**Hand-over after the visit: remote-control car that turns into a robot**

The customer is a toy brand that sells online under its own label. It wants a blue, wedge-shaped sports car that stands up as a robot, and folds back, at one press on its remote. It is for children from about six. The price sits in the lower middle of the market, so cost counts in every choice. Volume is 200,000 sets a year.

What they need:
- It drives in both forms on hard indoor floors, turns on the spot, and reaches 0.7 m/s.
- A change takes no more than 1 s, and it should last 5,000 changes.
- Robot: at most 220 mm high, 200 wide and 180 deep, with a head, legs, and arms that stand clear of the body.
- Car: at most 260 mm long, 115 wide over the mirrors and 80 high. Remote: at most 135 mm across.
- Toy, remote and cells together: at most 550 g.
- The toy runs on 4.5 V from AA cells (IEC LR6, up to 14.5 x 50.5 mm), for half an hour of driving. The remote takes AA cells too. A cell put in backwards must do no harm.
- Lights and sounds.

Broken joints are their main cause of returns. An arm must take 10 N up or down. An arm that is caught or pulled sideways must recover by itself. A shove on the robot's head must not break it. The packed toy must survive parcel handling, and the bare toy a fall of 0.75 m from a table.

Toy safety follows EN 71 and EN IEC 62115: the battery covers open only with a tool, and their screws stay with them. The radio uses the 2.4 GHz band, and the toy stops if the signal is lost.

# The design

## What the targets ask for

At 0.7 m/s a 32 mm wheel turns at 420 rpm. One second for a change leaves little time for a soft landing, so the lift has to be quick and then slow down. The loads that size the joints come from hands: 10 N on an arm, a sideways pull, a shove on the head.

Positions below are in mm from the floor under the rear axle: x to the robot's left, y to the rear, z up.

## Standing up while the wheels stay down

| Choice | Alternative | Why it loses | Taken |
|---|---|---|---|
| Standing up | Tip the whole car on its tail | A 235 mm car becomes a 235 mm robot, over the 220 limit, and its driven wheels leave the floor | The tail stays down as a driven base; the front half rises |
| Moving the body | A motor each for back, chest and arms | More motors and gears, and leads across moving joints | One motor and a linkage |
| Arms | Each door on a plain hinge | A 98 mm door turned by 60° adds 85 mm a side: about 270 mm wide, against 200 | Two parallel bars carry each door outward |
| Steering | Steered front wheels | They can't turn the car on the spot | Two rear motors, and a caster in front |

The back is 110 mm long between pivots and the leg panel 98 mm. With base and chest they form a four-bar linkage. The back turns by 87.5°, and the hood ends level in both forms, 125 mm lower and 88 mm further forward as a car. The cabin becomes the robot's back, the hood its chest, and the doors with the front wheels its arms.

## A lift that a hand can overpower

A size 130 motor drives four stages of 10 to 44 teeth, 375:1. At 1 mN m and 90% a stage, the crank gets 1 x 375 x 0.66 = 0.25 N m. The estimated need is 0.23 N m at the worst place, with friction and inertia. That is tight at the rated point. The motor can give 2.4 times as much at its current limit, so a clutch sets the ceiling.

The clutch has 24 V teeth with 30° flanks, pressed together by a 47 N spring. Greased teeth alone hold about 47 x 8.4 mm x tan 36° = 0.29 N m. Drag of the wheel on its sleeve and pinion raises the slip to an estimated 0.35 to 0.53 N m. The teeth have no flat tops, so the clutch seats wherever it stops.

Both ends of the crank's stroke stop short of dead centre. At dead centre a push on the head couldn't turn the crank, and rods and pins would take all of it. As built, an estimated 11 to 20 N forward on the head slips the clutch. A backward shove presses the cranks against their stops instead, so rods, pins and stops have to bear it; their stresses are not yet worked out.

The crank swings 74° at 140°/s. A limit switch trips about 12° before each stop, and the crank creeps home at a third of the voltage: 62/140 + 12/47 = 0.7 s, plus the ramp at the start. That holds only with little load at the ends: at 1 mN m the winding alone takes 0.45 A x 3.3 ohm = 1.5 V, all of that third. The torque needed there must be worked out, and the creep voltage set to suit.

## Arms that give way and come back

On each side a stud on the leg panel moves a slide in the chest, and the slide turns a lever at the shoulder. The lever drives the upper bar only through a preloaded torsion spring of about 47 N mm. On a 49 mm bar that is 1 N at the door. A harder push or pull, either way, opens the spring, and the arm returns. As a car the lever runs on 7° after the door is shut, so the same spring holds it shut and takes up play.

Up and down, the bars must be stiff. 10 N at the wheel's outer face, 52 mm from the upper post, is 0.52 N m. The wheel lies ahead of both bars, so the upper one may have to take all of it. In acetal 4 mm thick that gives about 40 MPa beside the inner bore, where 4.9 mm of width is left, and twist comes on top. The door's rear tip lies behind both bars, 76 mm from the lower post. There 10 N gives 0.76 N m, and beside that bar's inner bore only 2.5 mm is left: about 115 MPa if it takes all, where acetal yields at about 65. The ABS bracket under the lower post, 4.5 x 5.1 mm where it leaves the chest floor, then gets 0.6 N m of bending and 0.5 N m of twist: about 50 MPa together, where ABS yields at about 45. Before release the lower bar and this bracket must both be made strong enough, twist included, and must have borne 10 N at the door's tip. The model still has both at the weak sizes given here. The upper bar's twist, and the posts and screws that pass these moments on, need their own sums. The leg's slots cut the chest floor beside the shoulders, so a keel 7 mm deep carries the arms across.

## Rolling on three points

Each rear wheel has its own 130 motor and two stages, 19.4:1. At 9,000 rpm that gives 465 rpm, or 0.78 m/s. Each wheel gets 15 mN m, about 1 N at the tread. The half axles run in greased moulded seats; at these loads ball bearings would only add cost.

The caster carries the nose in both forms. As a car the waist shield lies on the caster's boss, so play in the linkage can't let the nose sag. The front tyres then hang about 2 mm above the floor.

## Pieces and processes at 200,000 a year

| Pieces | Material | Process and what it asks |
|---|---|---|
| Body panels, chassis, frames, foot block, gearbox and remote shells, rims, lift rods, remote sticks | ABS | Injection moulding; walls mostly 1.2 to 2 mm, draft, cored bosses |
| Toe caps, face mask, waist shield, remote buttons | ABS | Injection moulding, then silver paint |
| Gears, cranks, slides, levers, arm bars, caster | Acetal | Injection moulding; slides well on pins and posts |
| Clutch disc | PA6 | Injection moulding; runs against an acetal wheel |
| Headlamp lenses; tyres | Polystyrene; TPE | Injection moulding; the tyres are stripped off the core |
| Half axles | Steel C10C | Cold heading, knurled for gear and rim, nickel plated |
| Crank shaft | Brass C360 | Sawn from 3 mm hexagon bar; needs no keyway |
| Clutch and shoulder springs | Spring steel | Coiled |
| Cell contacts | Spring steel | Stamped, nickel plated |
| Two boards | FR4 | Reflow soldered |

Bought parts are motors, speaker, switches, LEDs, rubber key domes, pins, clip, screws and cells.

## Keeping every lead in the base

Three AA cells lie crosswise in a bay that opens downward. A slide switch cuts the supply, and a resettable fuse follows it. All motors, switches and lights sit in the base, so no lead crosses a joint. Nine keyed sockets on the receiver board take them; only the antenna is soldered there. A clip on each side holds the limit switch's leads away from the moving rod. Ribs in both bays hold a reversed cell off the plus contact.

## Building it and opening it again

The wheel drives are laid into the chassis and shut in by one cover. The lift gearbox is closed as a unit and screwed on top, then come the board and the plugs. The foot block, back, rear body and cabin follow. The chest frame is joined to the leg panel on the bench, and the two are pinned to feet and back. Levers, arms, bumper and hood go on last.

The rear body and the cabin are held by four screws each, and cover board, switch and leads. The cabin's screws lie behind chest and legs, so these have to come off before it.

## Check against the brief

| Target | Verdict |
|---|---|
| Drives in both forms, turns on the spot | Met by layout: two driven wheels and a caster in both forms |
| 0.7 m/s | Met by calculation only at the full 4.5 V: 0.78 m/s; the speed with the cells' voltage under load has to be worked out |
| Change in 1 s | 0.7 s by calculation if the load is small at the ends, plus the ramp at the start; to be tested with worn cells |
| 5,000 changes | To be tested |
| Robot 220 x 200 x 180 mm | Met: 195 high, 174 wide, 159 deep with the caster forward |
| Car 260 x 115 x 80 mm | Met: about 235 x 102 x 71 |
| Remote 135 mm across | Met: 120 |
| Set of 550 g | 494 g estimated with all five cells; to be weighed |
| 4.5 V, AA cells | Met: three cells in the toy, two in the remote; bays 15.1 mm deep and 55.6 mm long, at 15 mm pitch, take 14.5 x 50.5 mm |
| Half an hour | 0.9 A x 0.5 h = 0.45 Ah; to be tested |
| Reversed cell does no harm | The ribs stop it 0.2 mm short of the plus contact; the small gap is to be checked against the tolerances of rib and contact, and tested |
| Lights and sounds | Met: two floor LEDs, 27 mm speaker |
| 10 N on an arm | Not met at the door's rear tip: about 115 MPa in the lower bar, about 50 MPa in the bracket under its post. About 40 MPa in the upper bar with the push at the wheel, before twist; to be tested |
| Arm recovers; head survives a shove | Spring and clutch provide for the arm and a forward shove; for a backward one the strength of rods, pins and stops isn't shown; to be tested |
| Parcel handling, 0.75 m fall | To be tested |
| EN 71, EN IEC 62115, radio | Captive lid screws and stop on lost signal are provided; the rest to be tested |
| Low cost | Not costed, which must be done before release; the many small pieces are the main risk |

Besides the open points in the table, four weak spots remain. The lift's rated torque barely exceeds its need, so tired cells will show there first; if they can't lift it within 1 s, it needs a stronger motor. The front wheels don't touch the floor, and the customer has yet to be asked about that. Only 2.8 mm is clear under the wheel gears, so carpet is doubtful. And nothing is sealed, so it stays a toy for dry rooms.

design.py (build123d, millimetres) builds the pieces and their assembly, and ends with product, the parts list, where each made piece names the folder of its shop programs. Its other words: bodies: what moves as one, the first standing still; joins: how the copies of a body hold; joints: a tree, each at 0 in the pose drawn; stops: copies that meet at the end of a range; loops: pins that close a linkage; couples: gears, screws, belts and cables; followers: pushed along until they touch; rolls: how it runs on the floor; springs: their two ends; cables: drawn only; order: each copy with the way it comes from, and how far; show: about six seconds of the product at work; along: threaded on before the wire is fixed; beside: lies by the product; bends: pressed aside as the other moves; yearly: how many are made in a year; spec: the ratings, loads, sizes and flows of such a product; drives: what moves each axis. Part 1 of 4:

FILE: design.py
"""Transforming radio-controlled car robot with its remote. It faces -y; the origin lies on the floor under the rear axle."""
import math
from functools import cache

from build123d import *


# ---------------------------------------------------------------- mouldings and fasteners
WALL = 1.5
SKIN, RIB = 1.4, 1.1  # body panels, and the ribs behind them
DRAFT = 1.0
RIB_DRAFT = 0.6
SIDES = (1, -1)  # the robot's left, its right
BOSS, PILOT, CLEAR, HEAD_ROOM = 4.4, 1.7, 2.5, 4.8  # for ST2.2 tapping screws
PILOT_DEPTH = 6.0
POST, POST_BORE, POST_SEAT, POST_PILOT = 4.2, 4.45, 5.6, 1.8  # pivot posts under 2.3 flanged screws
END_PLAY = 0.25
PIN, PIN_PRESS, PIN_RUN = 2.0, 1.98, 2.2  # steel pins
PIVOT_PINS = {"Chest pin": 6, "Neck pin": 8, "Caster pin": 8, "Leg pin": 14, "Back pin": 28}  # knurled where they are pressed in, and drawn plain
LEAD_IN = 0.3
PEG, PEG_HOLE = 2.0, 2.1

# ---------------------------------------------------------------- lift linkage, as (y, z)
LIFT = 87.5  # degrees from robot to car
BACK_FOOT = (-22.5, 53.0)
BACK_TOP = (-43.5, 161.5)
LEG_FOOT = (-65.0, 48.2)
LEG_TOP = (-71.0, 146.0)
ROD_TOP = (-22.5, 105.0)
CRANK_AT, CRANK_THROW, ROD_LENGTH = (-44.0, 37.5), 18.3, 53.0  # both ends of the stroke stop short of dead centre, so that a hand works the clutch
GEARBOX_HALF = 11.0  # the layers of the linkage, outward from the middle
CRANK_X, CRANK_RIM = (11.3, 13.5), 15.4
PLATE_X = (13.9, 15.6)
ROD_X = (15.8, 18.5)
ROD_POST_END = ROD_X[1] + END_PLAY - 0.1
CHEEK_X = (17.7, 19.9)
LEG_X = (20.6, 22.2)
SLIDE_X = (22.6, 25.6)
POST_X = (23.5, 33.5)
CHEST_PIN_X, NECK_PIN_X = 15.8, CHEEK_X[1] - PIVOT_PINS["Neck pin"]  # the floors of the blind holes that these are pressed into

# ---------------------------------------------------------------- arms, as (x, y) of the left one
BAR_LENGTH, BAR_OUT, BAR_SWING = 49.0, 73, 60  # angle from the car's axis, and how far it swings in
BAR_THICK, BAR_WIDE, BAR_EYE = 4.0, 5.0, 7.6
BAR_POST, BAR_BORE, BAR_SEAT, BAR_PILOT, BAR_END_PLAY = 5.0, 5.12, 6.6, 2.1, 0.12  # under 2.6 flanged screws
BAR_ROOTS = {"upper": (31.5, -62.5), "lower": (27.5, -49.5)}
BAR_Z = {"upper": 153.2, "lower": 147.2}
STUD, STUD_THROW = 4.0, 5.6  # on the leg's cheek
OVERTRAVEL = 7  # degrees that the lever runs on after the door is shut
LEVER_HUB, LEVER_TIP, LEVER_Z = 7.1, 3.2, (144.7, 151.0, 153.15)  # its foot, and both faces of its finger
DOG_WIDE, LEVER_DOG, BAR_DOG = 4.5, (5.1, 6.7), (7.0, 8.5)  # between the legs of the shoulder spring, as radii
ARM_WIRE, ARM_COIL, ARM_TURNS, ARM_PITCH, ARM_BEND, ARM_LEG, ARM_PRELOAD = 0.9, 8.4, 5, 0.95, 1.4, 8.4, 55  # mean diameter and radius; reach of a leg; degrees
ARM_STOP = (-45.5, -43.0)  # y of the pad on the chest frame that the wheel cover shuts against
KNUCKLE = 4.1  # from the front tyre to the wheel cover's innermost face
CHEST_FLOOR = (141.5, 143.0)
KEEL_Z, WEB_Z = 136.0, 147.5  # foot and top of the chest frame's cross beam
HOOD_SCREW, HOOD_PEG, HOOD_SEAT = (35.5, -75.0), (8.0, -85.0), 151.0
SHELF_Z = (144.5, 146.9)
FRONT_AXLE = (-70.0, 143.0)
DOOR_SCREWS, DOOR_SEAT = [(-46.0, 142.0), (-37.0, 142.0)], 76.5

# ---------------------------------------------------------------- wheels and caster
TYRE_D, TYRE_WIDE, RIM_D, TYRE_STRETCH = 32.0, 12.5, 26.5, 0.3
AXLE_Z = TYRE_D / 2
TYRE_X, SHUT_TYRE_X = 35.4, 34.8  # inner face of a rear tyre, and of a front one as a car
HUB, HUB_BORE, HUB_END, HUB_SHOULDER = 4.6, 1.97, 0.4, 7.0
SPOKES, TREAD_BLOCKS = 7, 32
AXLE_X, AXLE_LONG, AXLE_STUB = 24.0, 18.0, 3.6  # the axle bottoms in its gear and its rim; the gear's stub is the inner journal
CASTER_Y, CASTER_TRAIL, ROLLER_D, ROLLER_WIDE = -99.5, 6.0, 9.0, 4.0
FOOT_SOLE, ANKLE_HALF, ANKLE_TOP = 4.0, 28.5, 33.5
POST_WINDOW = [(22.5, 33.2), (29.7, 33.2), (29.7, 44.5), (22.5, 44.5)]  # under the head of each post
CASTER_BOSS_Z = (11.0, 15.8, 17.2)  # underside, seat of the screw's head, and the rim that the waist shield lies on as a car
KINGPIN, KINGPIN_LONG, KINGPIN_THREAD = 2.4, 5.0, (2.0, 3.5)  # the caster's shoulder screw

# ---------------------------------------------------------------- gears
MODULE, PINION_TEETH, WHEEL_TEETH, SHIFT, BACKLASH = 0.5, 10, 44, 0.3, 0.05
STAGE = WHEEL_TEETH / PINION_TEETH
CENTRES = MODULE * (PINION_TEETH + WHEEL_TEETH) / 2
PINION_LONG, WHEEL_WIDE = 4.5, 2.0
DRIVE_MOTOR_X, DRIVE_GEAR_X, DRIVE_PIN_X = 27.4, 24.8, 23.4  # motor's face, inner ends of the double gear and of its pin
LIFT_MOTOR_X, LIFT_GEAR_X, LONG_PINION = 7.0, (0.0, 2.5, 5.0), (-6.0, 1.8)  # the last pinion is long, for the clutch's torque
LIFT_TRAIN = (0, 0, -15, -40)  # the way from each shaft to the next, from the crank to the motor
HEXAGON, HEXAGON_LONG, JOURNAL = 3.0, 28.0, 6.0
CLUTCH_R, CLUTCH_TEETH, CLUTCH_FLANK, CLUTCH_LIFT, SLEEVE = (7.2, 9.6), 24, 30, 0.8, 6.0
CLUTCH_X, CLUTCH_FACE, CLUTCH_WHEEL_WIDE = (0.1, 1.8, 3.9), 0.45, 6.5  # the spring's seat in the wheel, the middle of the V teeth, the disc's back
CRANK_HALF_WIDE, CRANK_STOP, CRANK_STOP_AT = 3.5, 4.0, 9.0  # the posts that end the crank's swing meet it so far from its shaft
SPRING_WIRE, SPRING_D, SPRING_COILS, SPRING_FREE, SPRING_FITTED = 1.1, 10.4, 2.5, 13.4, 7.1
CLIP_GROOVE, CLIP_D, CLIP_THICK = 5.0, 11.0, 0.7  # DIN 6799
SPRING_X = CLUTCH_X[0] - SPRING_FITTED
JOURNAL_X = 8.7  # the shells' inner faces at the crank shaft
CAM_R, CAM_LOBE, LIMIT_TRAVEL, LIMIT_PRESSED = 6.0, 3.6, 1.1, 0.8  # a lobe on each crank's hub presses the limit switch under it
LIMIT_SIZE, LIMIT_PEGS, LIMIT_TAGS = (6.5, 4.5, 2.6), 4.0, (-2.3, -3.9)
LIMIT_AT = (CRANK_AT[0], CRANK_AT[1] - CAM_R + LIMIT_PRESSED - LIMIT_TRAVEL - 0.3)  # the top of its case
MOTOR_D, MOTOR_FLATS, MOTOR_LONG, MOTOR_NOSE, MOTOR_TAIL, MOTOR_TAGS = 20.0, 15.0, 25.0, 6.0, 10.0, (7.4, 2.6)  # size 130; both tags on one side of the end cap
MOTOR_ROOF = AXLE_Z + MOTOR_FLATS / 2 + 0.1
DRIVE_CASE = [(22.2, 16.8), (22.2, -13.4), (34.4, -13.4, 1), (34.4, 19.5), (35.2, 21.5), (35.2, 32.5), (30.3, 34.3), (30.3, 38.7, 1)]
DRIVE_ROOM = [(24.5, 16), (24.5, -12), (31.6, -12), (31.6, 20.5), (33.7, 23), (33.7, 31.3), (28.6, 33), (28.6, 37.3)]
GEAR_PINS = [(-9.0, 18), (-0.25, 12), (2.25, 12)]  # start, length
GEARBOX_SCREWS = [(-60.0, 27.5), (-7.5, 17.0), (13.0, 43.0)]
GEARBOX_FEET = [(14.0, -53.0, 30.0), (17.5, -12.5, 25.0)]

# ---------------------------------------------------------------- base, hidden features
FLOOR = (7.0, 8.5)
CELL_D, CELL_LONG, CELL_PITCH = 14.3, 50.3, 15.0  # IEC LR6
BAY_Y, BAY_HALF, BAY_DEEP = -42.0, 27.8, 15.1
BAY_TOP = FLOOR[0] + BAY_DEEP + WALL
GEARBOX_OUTLINE = [(-57.4, BAY_TOP + 0.6, 6), (-16.5, BAY_TOP + 0.6), (-12, 21), (-2.9, 19.5), (-2.9, 13.6, 2), (15.6, 13.6, 2), (15.6, 37, 3), (5, 45, 6), (-12, 50.9, 8), (-57.4, 50.9, 12)]
LID_THICK, LID_SCREWS = 1.4, [(s * 31.2, BAY_Y) for s in SIDES]
LID_SCREW_LONG, LID_WAIST, LID_WAIST_LONG, LID_HOLE = 10.5, 1.5, 6.0, 1.9  # captive: its thread is driven through the lid's hole once, and can't fall back
LID_BOSS = LID_SCREW_LONG - LID_THICK + 2
CELL_STOPS = {"plus": 24.1, "minus": 25.55}  # ribs that the cell's shoulder and foot meet before a contact is overbent; a reversed cell makes no contact
CONTACT_THICK, CONTACT_HIGH, CONTACT_WIDE, CONTACT_X, BARB = 0.2, 14.5, 13.0, BAY_HALF - 0.17, 0.45
TONGUE_WIDE, TONGUE_ROOT, TONGUE_LONG, TONGUE_R, TONGUE_GAP = 5.0, 1.2, 8.6, 1.0, 0.8
TONGUE_ANGLE, TONGUE_FREE, TONGUE_K = 16.8, 6.5, 0.5  # under a cell; how much further it is bent without one; place of the neutral fibre
TAB_WIDE, TAB_LONG, TAB_HOLE = 3.0, 3.8, 1.2
LEAD_CLIP = (21.5, -39.6)  # on the bay: it keeps a limit switch's two leads down, out of the rod's way
BODY_SCREWS = [(35.0, -52.5, 22.0), (36.5, 37.7, 19.0)]
FOOT_SCREW = (11.0, -72.5)
COVER_SCREWS = [(19.4, -6.0), (0.0, 41.2)]
SPEAKER_Y, SPEAKER_D, SPEAKER_THICK = -1.5, 27.0, 4.4
LED_AT, SWITCH_AT, SWITCH_HOLES, SWITCH_TRAVEL = (39.5, -45.0), (38.5, -30.0), 15.0, 3.0
SWITCH_Z, LED_Z, LED_LEGS = 14.7, 11.4, 2.54
BOARD_AT, BOARD_SIZE, BOARD_THICK, BOARD_HOLES = (0.0, 27.5, 31.0), (62.0, 22.0), 1.2, [(-27.3, 7.5), (27.3, 7.5)]
BOARD_PROPS = [(-8.8, 18.5), (14.8, 18.5), (-21.4, 22.5), (21.4, 22.5)]  # under the front edge, where the plugs are pushed in
PLUGS = {"XH-2": (2.5, 9.8), "PH-2": (2.0, 8.0), "ZH-2": (1.5, 5.6), "ZH-3": (3.0, 5.6), "PicoBlade-2": (1.25, 5.7), "PicoBlade-3": (2.5, 5.7)}  # between its two leads; height when plugged in
SOCKETS = {  # on the board: kind, place, turn. No plug reaches another socket of its kind
    "battery": ("XH-2", (-4.8, -7.2), 0), "speaker": ("ZH-3", (11.0, -8.0), 0), "lift motor": ("PH-2", (-12.7, -7.4), 0),
    "left motor": ("ZH-2", (28.2, 0.5), 90), "left limit": ("PicoBlade-3", (19.6, -8.0), 0), "left LED": ("PicoBlade-2", (26.0, -8.0), 0),
    "right motor": ("ZH-2", (-28.2, 0.5), 270), "right limit": ("PicoBlade-3", (-19.6, -8.0), 0), "right LED": ("PicoBlade-2", (-26.0, -8.0), 0)}
ANTENNA_PAD = (-8.6, 36.5)
WING_FEET, WING_TAB = [(40.5, 24.5), (0.0, 27.0)], (1.8, 5.0)

# ---------------------------------------------------------------- back and legs, hidden features
CABIN_SCREWS = [(7.0, -27.0, 144.0), (7.0, -21.0, 76.0)]  # where each head bears on the back frame
NECK, NECK_Z, NECK_END = (8.6, 8.0), 166.0, -56.5
FACE_Y, HELMET_END, CREST_Z = -68.4, NECK_END + 2, 177.6
LEG_FRONT, SHIN_FRONT = -76.0, -73.0
ARMOUR_SCREWS = [(14.5, 119.5), (0.0, 101.0)]
SHIN_PEGS = [(17.0, 53.0), (17.0, 65.0)]
SHIELD_PEGS = [(14.0, 94.5)]
TOE_PEGS = [(21.5, -87.0), (21.5, -96.0)]

# ---------------------------------------------------------------- body panels: creases of the left half, from the middle outward
HOOD_LINES = [
    [(0, -100, 133), (0, -97.5, 146), (0, -91, 152.5), (0, -78, 159.5), (0, -62, 165.5), (0, -44, 169)],
    [(7, -98, 133), (7.5, -95.5, 146), (8.5, -89, 152), (11.5, -78.5, 157.5), (13, -62, 165.5), (13, -44, 169)],
    [(19, -92, 133), (19.5, -89.5, 147), (18, -86, 152.5), (16, -77.5, 158.5), (21, -61.5, 163.5), (21, -44, 168)],
    [(29.5, -85, 133), (29.5, -83.5, 148), (29, -80, 153), (28.5, -73, 157), (28, -60.5, 162.5), (28, -43.5, 167.5)],
    [(34.5, -87.5, 133), (34.5, -85.5, 148), (34.5, -81.5, 155), (34, -73, 161), (34, -59, 166), (34, -41, 169)],
    [(40, -84, 133), (39.5, -82, 146), (39.5, -78, 151.5), (39.5, -70, 157), (39.5, -57.5, 162.5), (39, -41, 166.5)],
    [(42.5, -79.5, 132), (42, -77.5, 143.5), (42, -74.5, 148), (42, -68, 152.5), (42, -56.5, 157), (42, -41, 160)],
    [(43.5, -76.5, 126), (43.5, -73, 126), (43.5, -69, 126), (43.5, -64, 126), (43.5, -55, 126), (43.5, -41, 126)]]
HOOD_RIM, CORNER_TOP = 140.5, 143.5
BUMPER_Z = (135.5, 137.0)
GRILLE = [(0, -94.5), (8, -92.5), (19.5, -86.3), (31, -80)]
INTAKE, INTAKE_Z = [(14, -99), (14, -89.7), (8, -93), (0, -95), (-8, -93), (-14, -89.7), (-14, -99)], (137.6, 140)  # sunk into the bumper, under its bar
FOG_LAMP, FOG_LAMP_D = (26.0, 145.3), 4.2
CABIN_LINES = [
    [(0, -33.5, 169.5), (0, -22.5, 156), (0, -12.5, 140), (0, -7.5, 122), (0, -6.5, 103), (0, -8, 80), (0, -10, 62)],
    [(11, -34, 169), (12, -24, 155), (11.5, -13.5, 139), (11, -8, 122), (11, -7, 103), (11, -8.5, 80), (11, -10.5, 62)],
    [(25, -34, 164.5), (24, -26, 153), (22.5, -16, 138), (22, -10, 122), (22, -9, 103), (21.5, -10, 80), (21, -11.5, 62)],
    [(31.5, -34, 161), (31.5, -28.5, 151), (32, -23.5, 138), (32.5, -21.5, 122), (32.5, -21, 103), (32, -21, 80), (31, -22, 62)],
    [(37.5, -34, 156), (37.5, -32.5, 149), (37.5, -31, 138), (37.5, -30, 122), (37, -29, 103), (36, -28.5, 80), (35, -28, 62)]]
FLAP_HALF, FLAP_ROOT, FLAP_TIP = 9.7, (-33.5, 168.5), (-43.0, 195.0)
DOOR_LINES = [  # from the sill upward
    [(85, -88, 128), (85, -82, 128), (85, -70, 128), (85, -55, 128), (85, -44, 128), (85, -22, 128), (85, 8, 128)],
    [(84.5, -88, 131), (84.5, -83, 139), (84.5, -70, 142), (84.5, -55, 142), (84.5, -44, 142), (84.5, -22, 142.5), (84.5, 8, 143.5)],
    [(84.5, -88.5, 134), (84.5, -84.5, 145), (84.5, -70, 147), (84.5, -55, 147), (84, -44, 146.5), (83, -22, 146.5), (82.5, 8, 147.5)],
    [(84, -89.5, 138), (84, -86, 153.5), (84, -70, 162.5), (84.5, -55, 161), (84, -44, 160.5), (83.5, -22, 163.5), (82.5, 8, 168.5)],
    [(79.5, -91.5, 138), (78.5, -88, 155.5), (76.5, -70, 165.5), (76.5, -56, 164.5), (77, -45, 163.5), (75, -22, 167.5), (73.5, 8, 172.5)]]
REAR_LINES = [
    [(0, -70, 4), (0, -57, 42), (0, -50, 52), (0, -36, 58), (0, -16, 58), (0, 1, 53.5), (0, 18, 48.5), (0, 38, 43), (0, 45.5, 27), (0, 46, 4)],
    [(23, -70, 4), (23, -57, 42), (23, -50, 52), (23, -36, 57.5), (23, -16, 57), (21, 1, 52), (20, 18, 47), (20, 37.5, 42), (20, 45, 26.5), (20, 45.5, 4)],
    [(34, -69.5, 4), (33, -57, 42), (31.5, -49, 49.8), (31, -35, 54.3), (33, -17, 53.5), (30.5, 1, 48.5), (30, 17, 45), (30, 35.5, 41), (31, 44.5, 26), (31, 45, 4)],
    [(40.5, -67.5, 4), (39, -55, 41), (37, -46, 43.5), (36.5, -33, 42), (37, -17, 43), (36, 1, 45), (35.5, 17, 44), (35.5, 32, 41), (36, 44, 25.5), (36, 44.5, 4)],
    [(41.5, -56, 3), (40.5, -45.5, 37), (40.5, -40.5, 39.5), (40.5, -30, 42), (41.5, -16, 47.5), (41.5, 0, 48.5), (41.5, 16, 46), (40.5, 29, 42), (40.5, 43, 24.5), (40.5, 44, 4)],
    [(47, -57, 1), (46, -41.5, 35), (46, -37.5, 37), (46, -28, 39.5), (46.5, -15, 42.5), (47, 0, 43), (46.5, 15, 40.5), (44.5, 26.5, 35.5), (44, 40, 23), (44, 41.5, 1)],
    [(48, -57, -6), (48, -50, -6), (48, -43, -6), (48.5, -32, -6), (48.5, -16, -6), (49, 0, -6), (49, 15, -6), (47.5, 27.5, -6), (45.5, 36, -6), (45, 39.5, -6)]]
ARCH_R = 19.0
PROW = Plane((0, -89.5, 128), z_dir=(-0.2, 1, 0.17))  # the face of the torso's left half

# ---------------------------------------------------------------- remote, lying on its back: x across, y up its face, z to the thumbs
REMOTE_AT, REMOTE_TURN = (112.0, 135.0), 24
REMOTE_OUTLINE = [(33, 82.3, 10), (44, 76, 10), (54.3, 67.5, 11), (54.3, 51.5), (59, 39, 25), (60.2, 25, 60), (58.5, 9, 12), (53, 0), (44.5, 3.5), (31, 36), (10, 31), (7, 20)]
REMOTE_FACE, REMOTE_BACK, REMOTE_BACK_WALL, REMOTE_BOARD_TOP = 9.0, -20.0, 1.25, 0.2
POD_AT, STICK_Z, STICK_WIDE, STICK_TILT, TRUNNION = (39.0, 60.0), 8.0, 6.6, 8, 2.4
BUTTON_OUTLINE = [(7.5, 42), (9, 39.5), (12.5, 39), (21.5, 43.5), (22, 46.5), (19.5, 49), (11.5, 46.5)]
BUTTON_AT, BUTTON_TRAVEL, BUTTON_FEET = (15.0, 44.0), 1.0, [(8.2, 40.7), (21.9, 45.0)]
DOME_HIGH, DOME_TRAVEL, DOME_REACH = 4.0, 0.6, 7.5
ANTENNA_D, ANTENNA_Y = 6.5, (88.0, 96.0)
REMOTE_LED = (0.0, 70.0)
REMOTE_BAY_Y, REMOTE_LID_SCREWS = 57.0, [(0.0, 38.5), (0.0, 75.5)]
REMOTE_SCREWS = [(21.0, 76.5), (49.0, 22.0)]
REMOTE_BOARD_SCREW = (20.0, 60.0)
REMOTE_BOARD = [(44, 73), (50.5, 66), (50.5, 49), (27, 38.5)]  # its right half
REMOTE_SOCKET, REMOTE_ANTENNA_PAD = ("PH-2", (-46.0, 58.0), 90), (6.0, 70.5)  # the socket hangs under the board
DOMES = [(-POD_AT[0], POD_AT[1] + s * DOME_REACH) for s in SIDES] + [(POD_AT[0] + s * DOME_REACH, POD_AT[1]) for s in SIDES] + [(s * BUTTON_AT[0], BUTTON_AT[1]) for s in SIDES]


# ================================================================ geometry of the linkage
def polar(centre, r, angle):
    return centre[0] + r * math.cos(math.radians(angle)), centre[1] + r * math.sin(math.radians(angle))


def bearing(a, b):
    return math.degrees(math.atan2(b[1] - a[1], b[0] - a[0]))


def turned(point, centre, angle):
    return polar(centre, math.dist(point, centre), bearing(centre, point) + angle)


def knee(a, ra, b, rb, way):
    """Where a link of length ra from a meets one of length rb from b."""
    d = math.dist(a, b)
    return polar(a, ra, bearing(a, b) + way * math.degrees(math.acos((ra * ra + d * d - rb * rb) / (2 * ra * d))))


def crank_pin(lift):
    return knee(CRANK_AT, CRANK_THROW, turned(ROD_TOP, BACK_FOOT, lift), ROD_LENGTH, -1)


def leg_top(lift):
    return knee(LEG_FOOT, math.dist(LEG_FOOT, LEG_TOP), turned(BACK_TOP, BACK_FOOT, lift), math.dist(LEG_TOP, BACK_TOP), 1)


CRANK_PIN = crank_pin(0)
CRANK_ANGLE = bearing(CRANK_AT, CRANK_PIN)
CRANK_SWING = round((CRANK_ANGLE - bearing(CRANK_AT, crank_pin(LIFT))) % 360, 1)
LEG_SWING = round((bearing(LEG_FOOT, leg_top(LIFT)) - bearing(LEG_FOOT, LEG_TOP)) % 360, 1)
CHEST_SWING = round(max(lift - (bearing(leg_top(lift), turned(BACK_TOP, BACK_FOOT, lift)) - bearing(LEG_TOP, BACK_TOP)) for lift in (LIFT * k / 100 for k in range(101))) + 0.1, 1)
STUD_AT = polar(LEG_TOP, STUD_THROW, 90 - LEG_SWING / 2)
SLIDE_TRAVEL = 2 * (STUD_AT[0] - LEG_TOP[0])
LEVER_SWING = BAR_SWING + OVERTRAVEL
LEVER_LONG, DOG_ANGLE = SLIDE_TRAVEL / 2 / math.sin(math.radians(LEVER_SWING / 2)), -LEVER_SWING / 2
LEVER_AT = polar(BAR_ROOTS["upper"], LEVER_LONG, 180 + DOG_ANGLE)
SLIDE_Y = (STUD_AT[0] - STUD / 2 - 3.1, LEVER_AT[1] + LEVER_TIP / 2 + 2.3)
SLIDE_TONGUE = (STUD_AT[0] + 1.5, LEVER_AT[1] + 1.3)
BAR_ENDS = {name: polar(root, BAR_LENGTH, 90 - BAR_OUT) for name, root in BAR_ROOTS.items()}
ARM_OUT = BAR_LENGTH * (math.sin(math.radians(BAR_OUT)) - math.sin(math.radians(BAR_OUT - BAR_SWING)))
FRONT_TYRE_X = SHUT_TYRE_X + ARM_OUT
LIFT_SHAFTS = [CRANK_AT]
for way in LIFT_TRAIN:
    LIFT_SHAFTS.append(polar(LIFT_SHAFTS[-1], CENTRES, way))
DRIVE_SHAFTS = [(k * CENTRES, AXLE_Z) for k in range(3)]


# ================================================================ sketches and features
# An outline is a list of corners (u, v) or (u, v, radius) across an axis: (y, z) across "x", (x, z) across "y", (x, y) across "z".
def spot(axis, corner, at):
    u, v = corner[:2]
    return Vector({"x": (at, u, v), "y": (u, at, v), "z": (u, v, at)}[axis])


def box(u0, u1, v0, v1, r=0):
    return [(u0, v0, r), (u1, v0, r), (u1, v1, r), (u0, v1, r)]


def whole(half):
    """A symmetric outline from its right half."""
    return half + [(-c[0], *c[1:]) for c in reversed(half) if c[0]]


def strip(a, b, width):
    """A bar from a to b."""
    across = bearing(a, b) + 90
    return [polar(a, width / 2, across), polar(a, -width / 2, across), polar(b, -width / 2, across), polar(b, width / 2, across)]


def inset(outline, by):
    """The outline with each side moved inward."""
    ring = list(zip(outline[-1:] + outline[:-1], outline, outline[1:] + outline[:1]))
    hand = math.copysign(1, sum(b[0] * c[1] - c[0] * b[1] for _, b, c in ring))
    moved = []
    for a, b, c in ring:
        bend = (bearing(b, c) - bearing(a, b) + 180) % 360 - 180
        corner = polar(b, by / math.cos(math.radians(bend / 2)), bearing(a, b) + bend / 2 + 90 * hand)
        moved.append((*corner, max(b[2] - by * math.copysign(1, bend * hand), 0.2)) if len(b) > 2 and b[2] else corner)
    return moved


def sketch(axis, outline, at):
    """The face of an outline, with its corners rounded."""
    corners, edges = [], []
    for a, b, c in zip(outline[-1:] + outline[:-1], outline, outline[1:] + outline[:1]):
        r, bend = b[2] if len(b) > 2 else 0, (bearing(b, c) - bearing(a, b) + 180) % 360 - 180
        reach = r * math.tan(math.radians(abs(bend) / 2))
        crown = polar(b, math.hypot(r, reach) - r, bearing(a, b) + bend / 2 + math.copysign(90, bend))
        corners.append([spot(axis, p, at) for p in (polar(b, reach, bearing(b, a)), crown, polar(b, reach, bearing(b, c)))])
    for corner, following in zip(corners, corners[1:] + corners[:1]):
        if (corner[0] - corner[2]).length > 1e-6:
            edges.append(Edge.make_three_point_arc(*corner))
        if (corner[2] - following[0]).length > 1e-6:
            edges.append(Edge.make_line(corner[2], following[0]))
    return Face(Wire(edges))


def prism(axis, outline, start, end, draft=0.0):
    """An outline extruded from start to end; with draft it narrows on the way."""
    way = spot(axis, (0, 0), end - start)
    solid = extrude(sketch(axis, outline, start), way.length, dir=way.normalized(), mode=Mode.PRIVATE).solid()
    if not draft:
        return solid
    walls = [f for f in solid.faces() if abs(f.normal_at().dot(way.normalized())) < 0.01]
    return solid.draft(walls, Plane(spot(axis, (0, 0), start), z_dir=way), draft)


def rod(axis, centre, d, start, end, draft=0.0):
    """A round of diameter d at start; with draft it narrows toward end."""
    base, long = Plane(spot(axis, centre, start), z_dir=spot(axis, (0, 0), end - start)), abs(end - start)
    return Solid.make_cone(d / 2, d / 2 - long * math.tan(math.radians(draft)), long, base) if draft else Solid.make_cylinder(d / 2, long, base)


def lofted(axis, sections, ruled=True):
    """A solid through sections (place along the axis, outline)."""
    return Solid.make_loft([sketch(axis, outline, at).outer_wire() for at, outline in sections], ruled)


def revolved(axis, centre, profile):
    """A profile of corners (radius, place along the axis), turned about the axis through centre."""
    face = Face(Wire.make_polygon([spot(axis, (centre[0] + r, centre[1]), at) for r, at in profile]))
    return Solid.revolve(face, 360, Axis(spot(axis, centre, 0), spot(axis, (0, 0), 1)))


def pilot(axis, centre, mouth, end, d=PILOT):
    """A hole for a tapping screw: straight where the thread bites, with draft beyond."""
    bite = mouth + math.copysign(min(PILOT_DEPTH, abs(end - mouth) - 0.5), end - mouth)
    return revolved(axis, centre, [(0, mouth), (d / 2, mouth), (d / 2, bite), (d / 2 - abs(end - bite) * math.tan(math.radians(DRAFT)), end), (0, end)])


def lead_in(axis, centre, d, mouth, way):
    """The chamfer of a hole that runs from mouth along way."""
    return revolved(axis, centre, [(0, mouth - way), (d / 2 + LEAD_IN, mouth - way), (d / 2 + LEAD_IN, mouth), (d / 2 - 0.1, mouth + way * (LEAD_IN + 0.1)), (0, mouth + way * (LEAD_IN + 0.1))])


def paired(solids, pair):
    return [*solids, *(s.mirror(Plane.YZ) for s in solids)] if pair else list(solids)


def join(*solids, pair=False):
    """Adds to the part that is being built; pair: on both sides."""
    add(paired(solids, pair))


def remove(*solids, pair=False):
    add(paired(solids, pair), mode=Mode.SUBTRACT)


def trim(solid):
    add(solid, mode=Mode.INTERSECT)


def sides(places):
    """Places (x, ...) with their mirror images."""
    return [(s * p[0], *p[1:]) for p in places for s in (SIDES if p[0] else (1,))]


def closed(faces):
    return Solid(Shell(faces)).fix()


def facet(corners):
    """A flat face through the corners, or a twisted one through four."""
    a, b, c, d = (corners + corners[:1])[:4]
    if len(corners) != 4 or abs((b - a).cross(c - a).normalized().dot(d - a)) < 1e-7:
        return Face(Wire.make_polygon(corners))
    return Face.make_surface_from_curves(Edge.make_line(a, b), Edge.make_line(d, c))


def stations(lines):
    """One parameter for each point along a set of lines, by their mean length."""
    run = [0.0]
    for k in range(1, len(lines[0])):
        run.append(run[-1] + sum(math.dist(tuple(line[k - 1]), tuple(line[k])) for line in lines) / len(lines))
    return run


def panel(lines, wall, folds=(), symmetric=True):
    """A body panel: its outside is ruled from crease line to crease line, and its inside lies one wall behind. The lines flow, but for their points at folds."""
    outer = [[Vector(p) for p in line] for line in lines]
    if symmetric:
        outer = [[Vector(-p.X, p.Y, p.Z) for p in line] for line in outer[:0:-1]] + outer
    count, long = len(outer), len(outer[0])

    def behind(i, k):
        p = outer[i][k]
        normals = [((outer[i + a][k] - p) * a).cross((outer[i][k + b] - p) * b).normalized() for a in (1, -1) for b in (1, -1) if 0 <= i + a < count and 0 <= k + b < long]
        mean = sum(normals, Vector()).normalized()
        return p - mean * (wall * len(normals) / sum(n.dot(mean) for n in normals))

    ring, faces = outer + [[behind(i, k) for k in range(long)] for i in reversed(range(count))], []
    for start, end in zip((0, *folds), (*folds, long - 1)):
        curves = [Edge.make_spline(line[start:end + 1], parameters=stations(lines)[start:end + 1]) for line in ring]
        faces += [Face.make_surface_from_curves(a, b) for a, b in zip(curves, curves[1:] + curves[:1])]
    return closed(faces + [facet([ring[i][k], ring[i + 1][k], ring[-i - 2][k], ring[-i - 1][k]]) for i in range(count - 1) for k in (0, -1)])


def surface(shell, axis, corner, way):
    """The point and the normal at which one meets the shell, coming along the axis from its + side (way 1) or its - side (-1)."""
    return shell.find_intersection_points(Axis(spot(axis, corner, 400 * way), spot(axis, (0, 0), -way)))[0]


def standing(skin, solid, axis, way):
    """The part of a solid that stands on the panel skin(wall), on the side toward way."""
    return solid.cut(skin(SKIN / 2)).solids().sort_by(Axis((0, 0, 0), spot(axis, (0, 0), way)))[-1]


def stud(skin, axis, centre, d, tip, way):
    """A boss from inside the panel skin(wall) along way, with its free end of diameter d at tip."""
    root = surface(skin(), axis, (centre[0] + 0.01, centre[1]), -way)[0].dot(spot(axis, (0, 0), 1))
    return standing(skin, rod(axis, centre, d, tip, root - 9 * way, -DRAFT), axis, way)


def plate(face, axis, outline, foot, top, bevel):
    """A plate with bevelled sides that lies askew to the axis: it reaches from foot to top, measured along the axis from the Plane face."""
    way = spot(axis, (0, 0), 1)
    rings = [[(p := spot(axis, c, 0)) + way * ((face.origin - p).dot(face.z_dir) / way.dot(face.z_dir) + level) for c in ring] for ring, level in ((outline, foot), (inset(outline, bevel), top))]
    return closed([Face(Wire.make_polygon(r)) for r in rings] + [facet([rings[0][k - 1], rings[0][k], rings[1][k], rings[1][k - 1]]) for k in range(len(outline))])


def relief(shell, axis, outline, way, high, bevel=0.5, foot=-0.6):
    """A flat plate on the shell's face, from foot to high above it; with negative high, the tool for a recess."""
    points = [surface(shell, axis, c, way)[0] for c in outline]
    middle = sum(points, Vector()) / len(points)
    normal = sum(((a - middle).cross(b - middle) for a, b in zip(points, points[1:] + points[:1])), Vector())
    return plate(Plane(middle, z_dir=normal), axis, outline, foot * way, high * way, bevel)


def recess(shell, axis, outline, way, deep, bevel=0.5):
    return relief(shell, axis, outline, way, -deep, bevel, foot=0.6)


def embossed(shell, axis, outline, high):
    """A layer that follows the shell's + face within the outline, so high above it; with negative high, the tool for a recess."""
    way, levels = spot(axis, (0, 0), 1), {"x": (44.5, 95), "z": (20, 180)}[axis]
    layer = (Pos(way * abs(high)) * shell) & prism(axis, outline, *levels)
    return Compound((layer if high > 0 else layer - Pos(way * high) * shell).solids())


def finished(part):
    (solid,) = part.part.solids()
    return solid


def mirrored(solid):
    """The right-hand piece of a left-hand one."""
    with BuildPart() as part:
        join(solid.mirror(Plane.YZ))
    return finished(part)


# ================================================================ chest
@cache
def hood_skin(wall=SKIN):
    return panel(HOOD_LINES, wall)


def make_hood():
    grille = [(0, 145.5), (8, 145.8), (31.5, 150.5), (32.5, 120), (0, 120)]
    hatch = [(0, -78.5), (8.5, -78), (FLAP_HALF + 0.7, -70), (FLAP_HALF + 0.7, -30), (0, -30)]
    arch = [(-62, 120), (-61, 155), (-55, 161.5), (-48, 165), (-30, 165.8), (-30, 120)]
    vent = [(12.5, -79.3), (18.5, -77.3), (26.8, -68.7), (25.6, -67.4), (18, -74.6), (12.3, -78.3)]
    notch = [(38.8, -88), (46, -80), (43, -76.4), (38.8, -79)]
    fender_step = [(34.6, -56.5), (39.1, -54), (38.7, -42), (34.6, -42)]
    cowl_panel = [(14.5, -58), (20, -56), (20, -46), (14.5, -46)]
    with BuildPart() as part:
        join(hood_skin())
        remove(prism("z", box(-50, 50, -110, -30), 110, HOOD_RIM))
        remove(prism("y", whole(grille), -110, -79.5))
        remove(prism("z", whole(hatch), 150, 175))
        remove(prism("x", arch, 30.5, 50), prism("z", vent, 150, 175), pair=True)
        remove(recess(hood_skin(), "z", cowl_panel, 1, 0.3), prism("z", notch, 130, CORNER_TOP + 0.2, DRAFT), pair=True)
        # The nose's three ridges, and the step behind each lamp
        join(embossed(hood_skin(), "z", whole([(0.2, -96), (0.9, -80)]), 0.4))
        join(embossed(hood_skin(), "z", [(7.8, -94), (8.2, -94), (10.9, -81), (9.3, -81)], 0.4), embossed(hood_skin(), "z", fender_step, 0.5) - prism("x", inset(arch, -0.3), 30, 50), pair=True)
        # Against sink, the pegs are thin, and the bosses short and cored to the skin, with a moat round their root; the chest frame's towers reach up to them
        remove(*(rod("z", HOOD_SCREW, BOSS + 2.6, HOOD_SEAT, 170, DRAFT) - hood_skin(1.05)).solids().sort_by(Axis.Z)[:1], pair=True)
        join(stud(hood_skin, "z", HOOD_SCREW, BOSS + 0.05, HOOD_SEAT, -1), stud(hood_skin, "z", HOOD_PEG, 1.3, HOOD_SEAT - 3, -1), pair=True)
        remove(pilot("z", HOOD_SCREW, HOOD_SEAT, surface(hood_skin(), "z", HOOD_SCREW, 1)[0].Z - 2.2), pair=True)
    return finished(part)


def make_left_lens():
    """Lies on the fender, between its crest and its shoulder, with a round lamp at its foot and two light strips above it."""
    lamp = [(8.5, 0.08, 0.6), (13, 0.06, 0.94), (18, 0.06, 0.94), (24, 0.1, 0.9), (31, 0.25, 0.92), (38, 0.4, 0.92), (45, 0.65, 0.9)]  # way along the crest; both edges, across the fender
    strips = [[(20.5, 0.2, 0.36), (25, 0.24, 0.4), (31, 0.36, 0.5), (38, 0.5, 0.62)], [(20.5, 0.62, 0.78), (25, 0.62, 0.78), (33, 0.67, 0.81), (42, 0.7, 0.82)]]
    crest, shoulder = (Edge.make_spline([Vector(p) for p in line], parameters=stations(HOOD_LINES)).geom_adaptor() for line in HOOD_LINES[4:6])

    def over(way, share, high):
        a, b = Vector(crest.Value(way)), Vector(shoulder.Value(way))
        ahead = Vector(crest.DN(way, 1)) * (1 - share) + Vector(shoulder.DN(way, 1)) * share
        return a + (b - a) * share + (b - a).cross(ahead).normalized() * high

    band = lambda rows, foot, thick: panel([[tuple(over(row[0], row[k], foot)) for row in rows] for k in (1, 2)], -thick, symmetric=False)
    with BuildPart() as part:
        join(band(lamp, 0.06, 1.0), *(band(rows, 0.6, 0.75) for rows in strips))
        join(Solid.make_cone(2.3, 1, 0.8, Plane(over(15.5, 0.5, 0.7), z_dir=over(15.5, 0.5, 1) - over(15.5, 0.5, 0))))
    return finished(part)


def make_right_lens():
    return mirrored(make_left_lens())


def make_bumper():
    low, high = BUMPER_Z
    splitter = [(0, -97), (12, -95.5), (18, -97.5), (31, -90), (39, -87.5), (45, -82), (45, -60), (32.5, -60), (32.5, -74), (0, -74)]
    plan = lambda back, half, rear: whole([(x, y + back) for x, y in GRILLE[:-1]] + [(half, GRILLE[-1][1] + back), (half, rear)])
    brow = [(0, 145.4), (8, 145.7), (31.5, 150.2), (32, 130), (0, 130)]
    strut = [(high - 0.5, [(15.5, -96), (17.8, -96.5), (17.8, -87.6), (15.5, -88.8)]), (145.2, [(15.8, -89.1), (17.4, -88.3), (17.4, -87), (15.8, -87.8)])]
    corner = [(29.3, -81.6), (33.5, -87.5), (40, -84), (44.2, -78), (43, -77.2), (39.1, -82.5), (34.2, -85.3), (31, -80)]
    blade = [(-79.5, high - 0.5), (-77.5, 146), (-70.5, 147), (-60.5, high - 0.5)]
    x, z = FOG_LAMP
    with BuildPart() as part:
        join(prism("z", whole(splitter), low, high))
        join(lofted("z", [(high - 0.5, plan(-1.3, 31.3, -77)), (141, plan(-1, 31.2, -77)), (142, plan(0, 31.15, -77)), (151, plan(0.3, 31, -77))]) & prism("y", whole(brow), -100, -70))
        remove(lofted("z", [(low, plan(0.6, 31.5, -70)), (140.4, plan(0.75, 31.5, -70)), (141.4, plan(1.6, 31.5, -70)), (151, plan(1.9, 31.5, -70))]))
        join(lofted("z", strut), prism("z", corner, high - 0.5, HOOD_RIM - 0.2, DRAFT), pair=True)
        join(prism("z", box(43.3, 44.9, -84, -58), high - 0.5, 148, DRAFT) & prism("x", blade, 40, 50), pair=True)
        join(prism("z", [(39, -84.5), (40, -84), (44, -78.2), (42.9, -77.4), (39, -82.6)], high - 0.5, CORNER_TOP, DRAFT), pair=True)
        join(*(prism("z", box(bar - 0.35, bar + 0.35, y - 1, y + 1), 141, 147.3) for bar, y in ((20.4, -85.6), (22.1, -84.7), (29.9, -80.4))), pair=True)  # grille bars
        remove(prism("z", INTAKE, *INTAKE_Z))
        lamp = Plane((x, -82.6, z), z_dir=(-0.55, 1, 0))  # in the grille's face
        join(rod("y", FOG_LAMP, FOG_LAMP_D, -80, -86) & plate(lamp, "y", box(x - 3, x + 3, z - 3, z + 3), 0.6, -1, 0), pair=True)
        remove(rod("y", FOG_LAMP, 2.2, -80, -86) & plate(lamp, "y", box(x - 3, x + 3, z - 3, z + 3), -0.2, -2, 0), pair=True)
        join(rod("z", HOOD_SCREW, 7.8, low, CHEST_FLOOR[0], DRAFT), pair=True)
        remove(rod("z", HOOD_SCREW, HEAD_ROOM + 0.2, low, CHEST_FLOOR[0] - WALL, DRAFT), rod("z", HOOD_SCREW, CLEAR, 130, 150), pair=True)
    return finished(part)


def post_top(bar):
    return BAR_Z[bar] + BAR_THICK + BAR_END_PLAY / 2


def pivot_post(centre, bar, foot, seat=None, d=BAR_SEAT):
    """A seat from foot to seat, with the post on it that an arm bar turns on."""
    seat, top, r = seat or BAR_Z[bar] - BAR_END_PLAY / 2, post_top(bar), BAR_POST / 2
    slope, taper = (seat - foot) * math.tan(math.radians(DRAFT)), (top - seat) * math.tan(math.radians(RIB_DRAFT))
    return revolved("z", centre, [(0, foot), (d / 2 + slope, foot), (d / 2, seat), (r + taper, seat), (r, top - LEAD_IN), (r - LEAD_IN, top), (0, top)])


def make_chest_frame():
    """Carries the leg and the back on its two cheeks, and the arms' bars on four posts."""
    floor = [(2, -90), (8, -88.5), (19, -84), (29, -78), (37.3, -78), (39.6, -74.5), (40, -67), (35.5, -58), (30, -56.3), (25.8, -55.5), (LEG_X[1] + 0.25, -55.5),
             (LEG_X[1] + 0.25, -77, 1.2), (CHEEK_X[1], -77, 1.2), (CHEEK_X[1], -75), (15.5, -75), (12, -80.5), (0, -80.5)]
    cheek = [(-82, CHEST_FLOOR[0]), (-67, CHEST_FLOOR[0], 3), (-40, 158.5, 3), (-40, 164.8, 3), (-45.5, 164.8, 3), (-76, 151.5, 3), (-82, 146)]
    keel = [(2, -89.7), (8, -88.2), (19, -83.7), (29.8, -77.2), (29.8, -53), (26.2, -53), (26.2, -74.8, 3), (18, -79.2), (10, -84.9), (8, -86.3)]
    keel_side = [(-90, KEEL_Z), (-61, KEEL_Z), (-54, CHEST_FLOOR[0]), (-54, CHEST_FLOOR[1]), (-90, CHEST_FLOOR[1])]  # rises over the torso as a car
    web = [(8, -86.2), (19, -83.7), (22, -81.9, 0.8), (22, -78.4, 1.2), (18, -79.5), (8, -84.2)]
    upper, lower, stop = BAR_ROOTS["upper"], BAR_ROOTS["lower"], SHUT_TYRE_X - KNUCKLE
    with BuildPart() as part:
        join(prism("z", whole(floor), *CHEST_FLOOR))
        join(prism("z", box(*CHEEK_X, -90, -30), CHEST_FLOOR[0], 170, RIB_DRAFT) & prism("x", cheek, 10, 25), pair=True)
        remove(prism("z", box(sum(SLIDE_X) / 2 - 0.65, sum(SLIDE_X) / 2 + 0.65, SLIDE_TONGUE[0] - SLIDE_TRAVEL - 0.1, SLIDE_TONGUE[1] + 0.1), *CHEST_FLOOR), pair=True)
        join(prism("z", box(CHEST_PIN_X - 1.2, CHEEK_X[0] + 0.5, LEG_TOP[0] - 2.3, LEG_TOP[0] + 2.3), CHEST_FLOOR[0] + 0.4, LEG_TOP[1] + 2.4, RIB_DRAFT), pair=True)  # long seat of the leg's pin
        # A keel from shoulder to shoulder, and a web through each cheek, carry the arms past the leg's slots
        join(prism("z", whole(keel), CHEST_FLOOR[0] + 0.4, KEEL_Z - 1, RIB_DRAFT) & prism("x", keel_side, -35, 35))
        join(prism("z", web, CHEST_FLOOR[1] - 0.4, WEB_Z, RIB_DRAFT), pair=True)
        join(prism("z", box(-9.8, 9.8, -82.3, -80.7), CHEST_FLOOR[0] + 0.4, 131, RIB_DRAFT))  # apron over the torso, with two slots
        remove(prism("y", box(0.6, 5.5, 130, 133), -83, -80), pair=True)
        # Guide rail of the slide, and the bracket that carries the lower bar's post and the arm's stop
        join(prism("z", box(SLIDE_X[1] + 0.2, SLIDE_X[1] + 1.7, -78, -57), CHEST_FLOOR[1], 144.4), pair=True)
        join(prism("z", [(25.9, -60), (30.4, -60), (30.4, ARM_STOP[0] - 1), (stop, ARM_STOP[0]), (stop, ARM_STOP[1]), (27.5, ARM_STOP[1]), (25.9, lower[1])], CHEST_FLOOR[0], 147, RIB_DRAFT)
             & prism("x", [(-61, 141), (-40, 141), (-40, 146.6), (-56, 146.6), (-58, 144.3), (-61, 144.3)], 20, 35), pair=True)
        join(pivot_post(upper, "upper", CHEST_FLOOR[0], LEVER_Z[0] - 0.02, ARM_COIL + 1), pivot_post(lower, "lower", CHEST_FLOOR[0]), pair=True)
        remove(*(rod("z", c, BAR_PILOT, post_top(bar), post_top(bar) - 7, RIB_DRAFT) for bar, c in BAR_ROOTS.items()), rod("z", upper, 2.6, CHEST_FLOOR[0], 149, DRAFT), pair=True)
        remove(prism("x", [(-54, 141), (-42, 141), (-42, 145.2)], 22, 35), pair=True)  # clears the torso as a car
        # Towers under the hood
        join(rod("z", HOOD_SCREW, BOSS + 0.3, HOOD_SEAT, CHEST_FLOOR[0] + 0.5, -RIB_DRAFT), rod("z", HOOD_PEG, 3.6, HOOD_SEAT - 1, CHEST_FLOOR[0] + 0.5, -RIB_DRAFT), pair=True)
        remove(rod("z", HOOD_SCREW, CLEAR, HOOD_SEAT, 140, -RIB_DRAFT), rod("z", HOOD_PEG, 1.55, HOOD_SEAT, 140, -RIB_DRAFT), pair=True)
        remove(rod("x", LEG_TOP, PIN_PRESS, CHEST_PIN_X, 21), lead_in("x", LEG_TOP, PIN_PRESS, CHEEK_X[1] - 0.05, -1), rod("x", BACK_TOP, PIN_RUN, 15, 21), pair=True)
    return finished(part)


def make_shoulder_slide():
    """The leg's stud runs in its deep notch, the lever's finger in the shallow one, and its tongue in the chest's floor. The chest pin is driven through the slot in its nose."""
    (y0, y1), thick = SLIDE_Y, SLIDE_X[1] - SLIDE_X[0]
    top, rest, (y, z) = BAR_Z["upper"] - 0.2, CHEST_FLOOR[1] + 0.1, LEG_TOP
    with BuildPart() as part:
        join(prism("x", [(y0, rest), (y1, rest), (y1, top, 0.6), (y0 + 1.2, top, 0.8), (y0, top - 4)], 0, thick),
             prism("x", box(*SLIDE_TONGUE, CHEST_FLOOR[0], rest), thick / 2 - 0.5, thick / 2 + 0.5))
        remove(prism("x", box(y0 - 3, y + 1.25, z - 1.25, z + 1.25, 1.2), -1, 4))
        for y, d, floor in ((STUD_AT[0], STUD, STUD_AT[1] - STUD / 2 - 0.25), (LEVER_AT[1], LEVER_TIP, LEVER_Z[1] - 0.3)):
            remove(prism("x", box(y - d / 2 - 0.08, y + d / 2 + 0.08, floor, top + 4, d / 2 if d == STUD else 0.3), -1, 4))
    return finished(part)

# The lever turns the upper bar only through the shoulder spring, whose two legs pinch a dog of each with 47 N mm, 1 N at the door.
# A harder push or pull, either way, opens the legs, and the arm springs back: lever, slide and stud never bear more than 15 N.
# As a car the lever runs on after the wheel cover has met its stop, so the spring holds the door shut and takes up the play.
def make_shoulder_lever():
    """About its post, with the dog toward +x and the finger toward -x."""
    foot, under, top = LEVER_Z
    inner, outer = LEVER_DOG
    with BuildPart() as part:
        join(rod("z", (0, 0), LEVER_HUB, top, foot, RIB_DRAFT), rod("z", (-LEVER_LONG, 0), LEVER_TIP, under, top))
        join(prism("z", [(-LEVER_LONG, -0.4), (-2, -2), (-2, 2), (-LEVER_LONG, 0.4)], under, top))
        join(prism("z", box(0, outer + 1, -DOG_WIDE / 2, DOG_WIDE / 2), under, top) & rod("z", (0, 0), 2 * outer, under, top))
        join(prism("z", box(inner, outer + 1, -DOG_WIDE / 2, DOG_WIDE / 2), under, foot + 0.1, RIB_DRAFT) & rod("z", (0, 0), 2 * outer, under, foot, RIB_DRAFT))
        remove(rod("z", (0, 0), BAR_BORE, post_top("upper"), foot, -RIB_DRAFT))
    return finished(part)


ARM_LEG_AT = (DOG_WIDE + ARM_WIRE) / 2  # from the dogs' middle
ARM_LAP = math.degrees(math.asin((ARM_LEG_AT - ARM_BEND) / (ARM_COIL / 2 + ARM_BEND)))  # how far the coil runs past the dogs' middle at each end
ARM_WRAP = 360 * ARM_TURNS + 2 * ARM_LAP
ARM_RISE = ARM_PITCH * ARM_WRAP / 360
ARM_SPRING_Z = LEVER_Z[0] + 0.1 + ARM_WIRE / 2


def make_shoulder_spring():  # its coils are drawn as a plain ring
    """About its post, from the middle of the lower leg upward, with the legs toward +x.."""
    r, wire = ARM_COIL / 2, ARM_WIRE / 2
    with BuildPart() as part:
        join(rod("z", (0, 0), ARM_COIL + ARM_WIRE, -wire, ARM_RISE + wire))
        remove(rod("z", (0, 0), ARM_COIL - ARM_WIRE, -wire, ARM_RISE + wire))
        for side, z in ((-1, 0), (1, ARM_RISE)):
            centre = polar((0, 0), r + ARM_BEND, side * ARM_LAP)
            bend = [(*polar(centre, ARM_BEND, side * a), z) for a in (ARM_LAP + 160, 130, 90)]
            with BuildLine() as leg:
                ThreePointArc(*bend)
                Line(bend[2], (ARM_LEG, side * ARM_LEG_AT, z))
            with BuildSketch(Plane(bend[0], z_dir=leg.edges()[0] % 0)):
                Circle(wire - 0.01)
            sweep(path=leg.wire())
    return finished(part)


def arm_bar(name, offset, flare):
    """A bar that lies inside the wheel cover when the arm is shut, and is cranked out behind it; flare: how much wider it is at its root."""
    root, end, z, top = BAR_ROOTS[name], BAR_ENDS[name], BAR_Z[name], BAR_Z[name] + BAR_THICK
    shut = turned(end, root, BAR_SWING)
    x, half = root[0] + offset, BAR_WIDE / 2
    path = [(x - half - flare, root[1]), (x + half, root[1]), (x + half, shut[1] - half, 1), (shut[0], shut[1] - half), (shut[0], shut[1] + half), (x - half, shut[1] + half, 5)]
    path = [(*turned(c[:2], root, -BAR_SWING), *c[2:]) for c in path]
    with BuildPart() as part:
        join(prism("z", path, z, top, RIB_DRAFT), rod("z", root, BAR_EYE, z, top, RIB_DRAFT), rod("z", end, BAR_EYE, z, top, RIB_DRAFT))
        if name == "upper":  # the ear with the dog that hangs between the spring's legs
            inner, outer = BAR_DOG
            ear, foot = strip(root, polar(root, outer + 1, DOG_ANGLE), DOG_WIDE), LEVER_Z[0] + 0.1
            join(prism("z", ear, z, z + 2) & rod("z", root, 2 * outer, z, z + 2))
            join((prism("z", ear, z, foot, RIB_DRAFT) & rod("z", root, 2 * outer, z, foot, RIB_DRAFT)) - rod("z", root, 2 * inner, z, foot, -RIB_DRAFT))
        remove(*(tool for c in (root, end) for tool in (rod("z", c, BAR_BORE, top, z, -RIB_DRAFT), lead_in("z", c, BAR_BORE, z, 1))))
    return finished(part)


def make_left_upper_bar():
    return arm_bar("upper", -BAR_WIDE / 2, 1.2)


def make_right_upper_bar():
    return mirrored(make_left_upper_bar())


def make_left_lower_bar():
    return arm_bar("lower", 0, 0.8)


def make_right_lower_bar():
    return mirrored(make_left_lower_bar())


# ================================================================ arms
@cache
def door_skin(wall=SKIN):
    return panel(DOOR_LINES, -wall, symmetric=False)


def make_left_door():
    """Front fender, door and mirror."""
    y, z = FRONT_AXLE
    r = TYRE_D / 2 + 1.2
    outline = [(-98, 138.6), (-60, 138.6), (-60, 133.3), (-52, 133.8), (-43, 134.2), (-41, 135.5), (-10.5, 138), (-12, 140.5), (-9.5, 143.5), (-14, 146.7), (-4, 160), (6, 169), (6.5, 180), (-98, 180)]
    arch = [(y - r, 120), (y + r, 120), (y + r, z + r, r - 0.5), (y - r, z + r, r - 0.5)]
    tab = [(-91.5, 133.6), (-89.3, 133.6), (-89.3, 138.7), (-89.8, 146), (-92.7, 146), (-92.7, 139), (-91.5, 138.5)]
    stalk = prism("y", [(76.6, 162.9), (80.6, 161.2), (83.2, 169), (80.3, 169)], -50, -40) & prism("z", [(76, -45), (84, -44.1), (84, -41.9), (76, -41.4)], 160, 170)
    glass = [(78.5, box(-44, -42, 168.2, 169.8, 0.7)), (82, box(-45, -41, 167.6, 171.4, 1.6)), (85.5, box(-44.6, -41.2, 167.9, 171, 1.4)), (87, box(-43.7, -41.7, 168.4, 170, 0.7))]
    fading = prism("z", [(DOOR_SEAT, -50), (DOOR_SEAT, -31), (80.5, -5), (92, -5), (92, -50)], 130, 170)
    with BuildPart() as part:
        join(door_skin())
        # Lip of the wheel arch, sill, crease of the flank, step on the fender, side marker
        join(embossed(door_skin(), "x", [(y - 6, z + r + 1.3), (y + r + 2.4, z + r + 1.3, r), (y + r + 2.4, 130), (y + 10, 130)], 0.4) & prism("x", box(-90, 0, 120, 170), 82.9, 90))
        join(embossed(door_skin(), "x", [(-49.5, 130), (-8, 130), (-8, 139.6), (-49.5, 136.4)], 0.6), embossed(door_skin(), "x", [(-47, 148), (-13, 151), (-11.5, 153), (-47, 148.8)], 0.3))
        join(embossed(door_skin(), "z", [(74, -73), (82.5, -73), (82.5, -52), (74, -50)], 0.6) & prism("z", box(70, 90, -80, -40), 158, 180))
        remove(embossed(door_skin(), "x", [(-86, 150.6), (-83.5, 151.2), (-85.7, 152)], -0.3))
        trim(prism("x", outline, 70, 90, DRAFT))
        remove(prism("x", arch, 81, 90))
        join(prism("x", tab, 78.6, 81.5), stalk, lofted("x", glass))
        join(*(stud(door_skin, "x", c, BOSS, DOOR_SEAT, -1) for c in DOOR_SCREWS))
        a, b, c, d = strip(DOOR_SCREWS[1], (-15, DOOR_SCREWS[1][1]), 2.6)
        for ends in (DOOR_SCREWS, (a, d), (b, c)):  # ribs, thickest at the boss
            join(standing(door_skin, prism("x", strip(*ends, 1.8)[:2] + strip(*ends, RIB)[2:], DOOR_SEAT + 0.1, 90, -RIB_DRAFT) & fading, "x", -1))
        remove(*(rod("x", c, PILOT, DOOR_SEAT, DOOR_SEAT + PILOT_DEPTH) for c in DOOR_SCREWS))
    return finished(part)


def make_right_door():
    return mirrored(make_left_door())
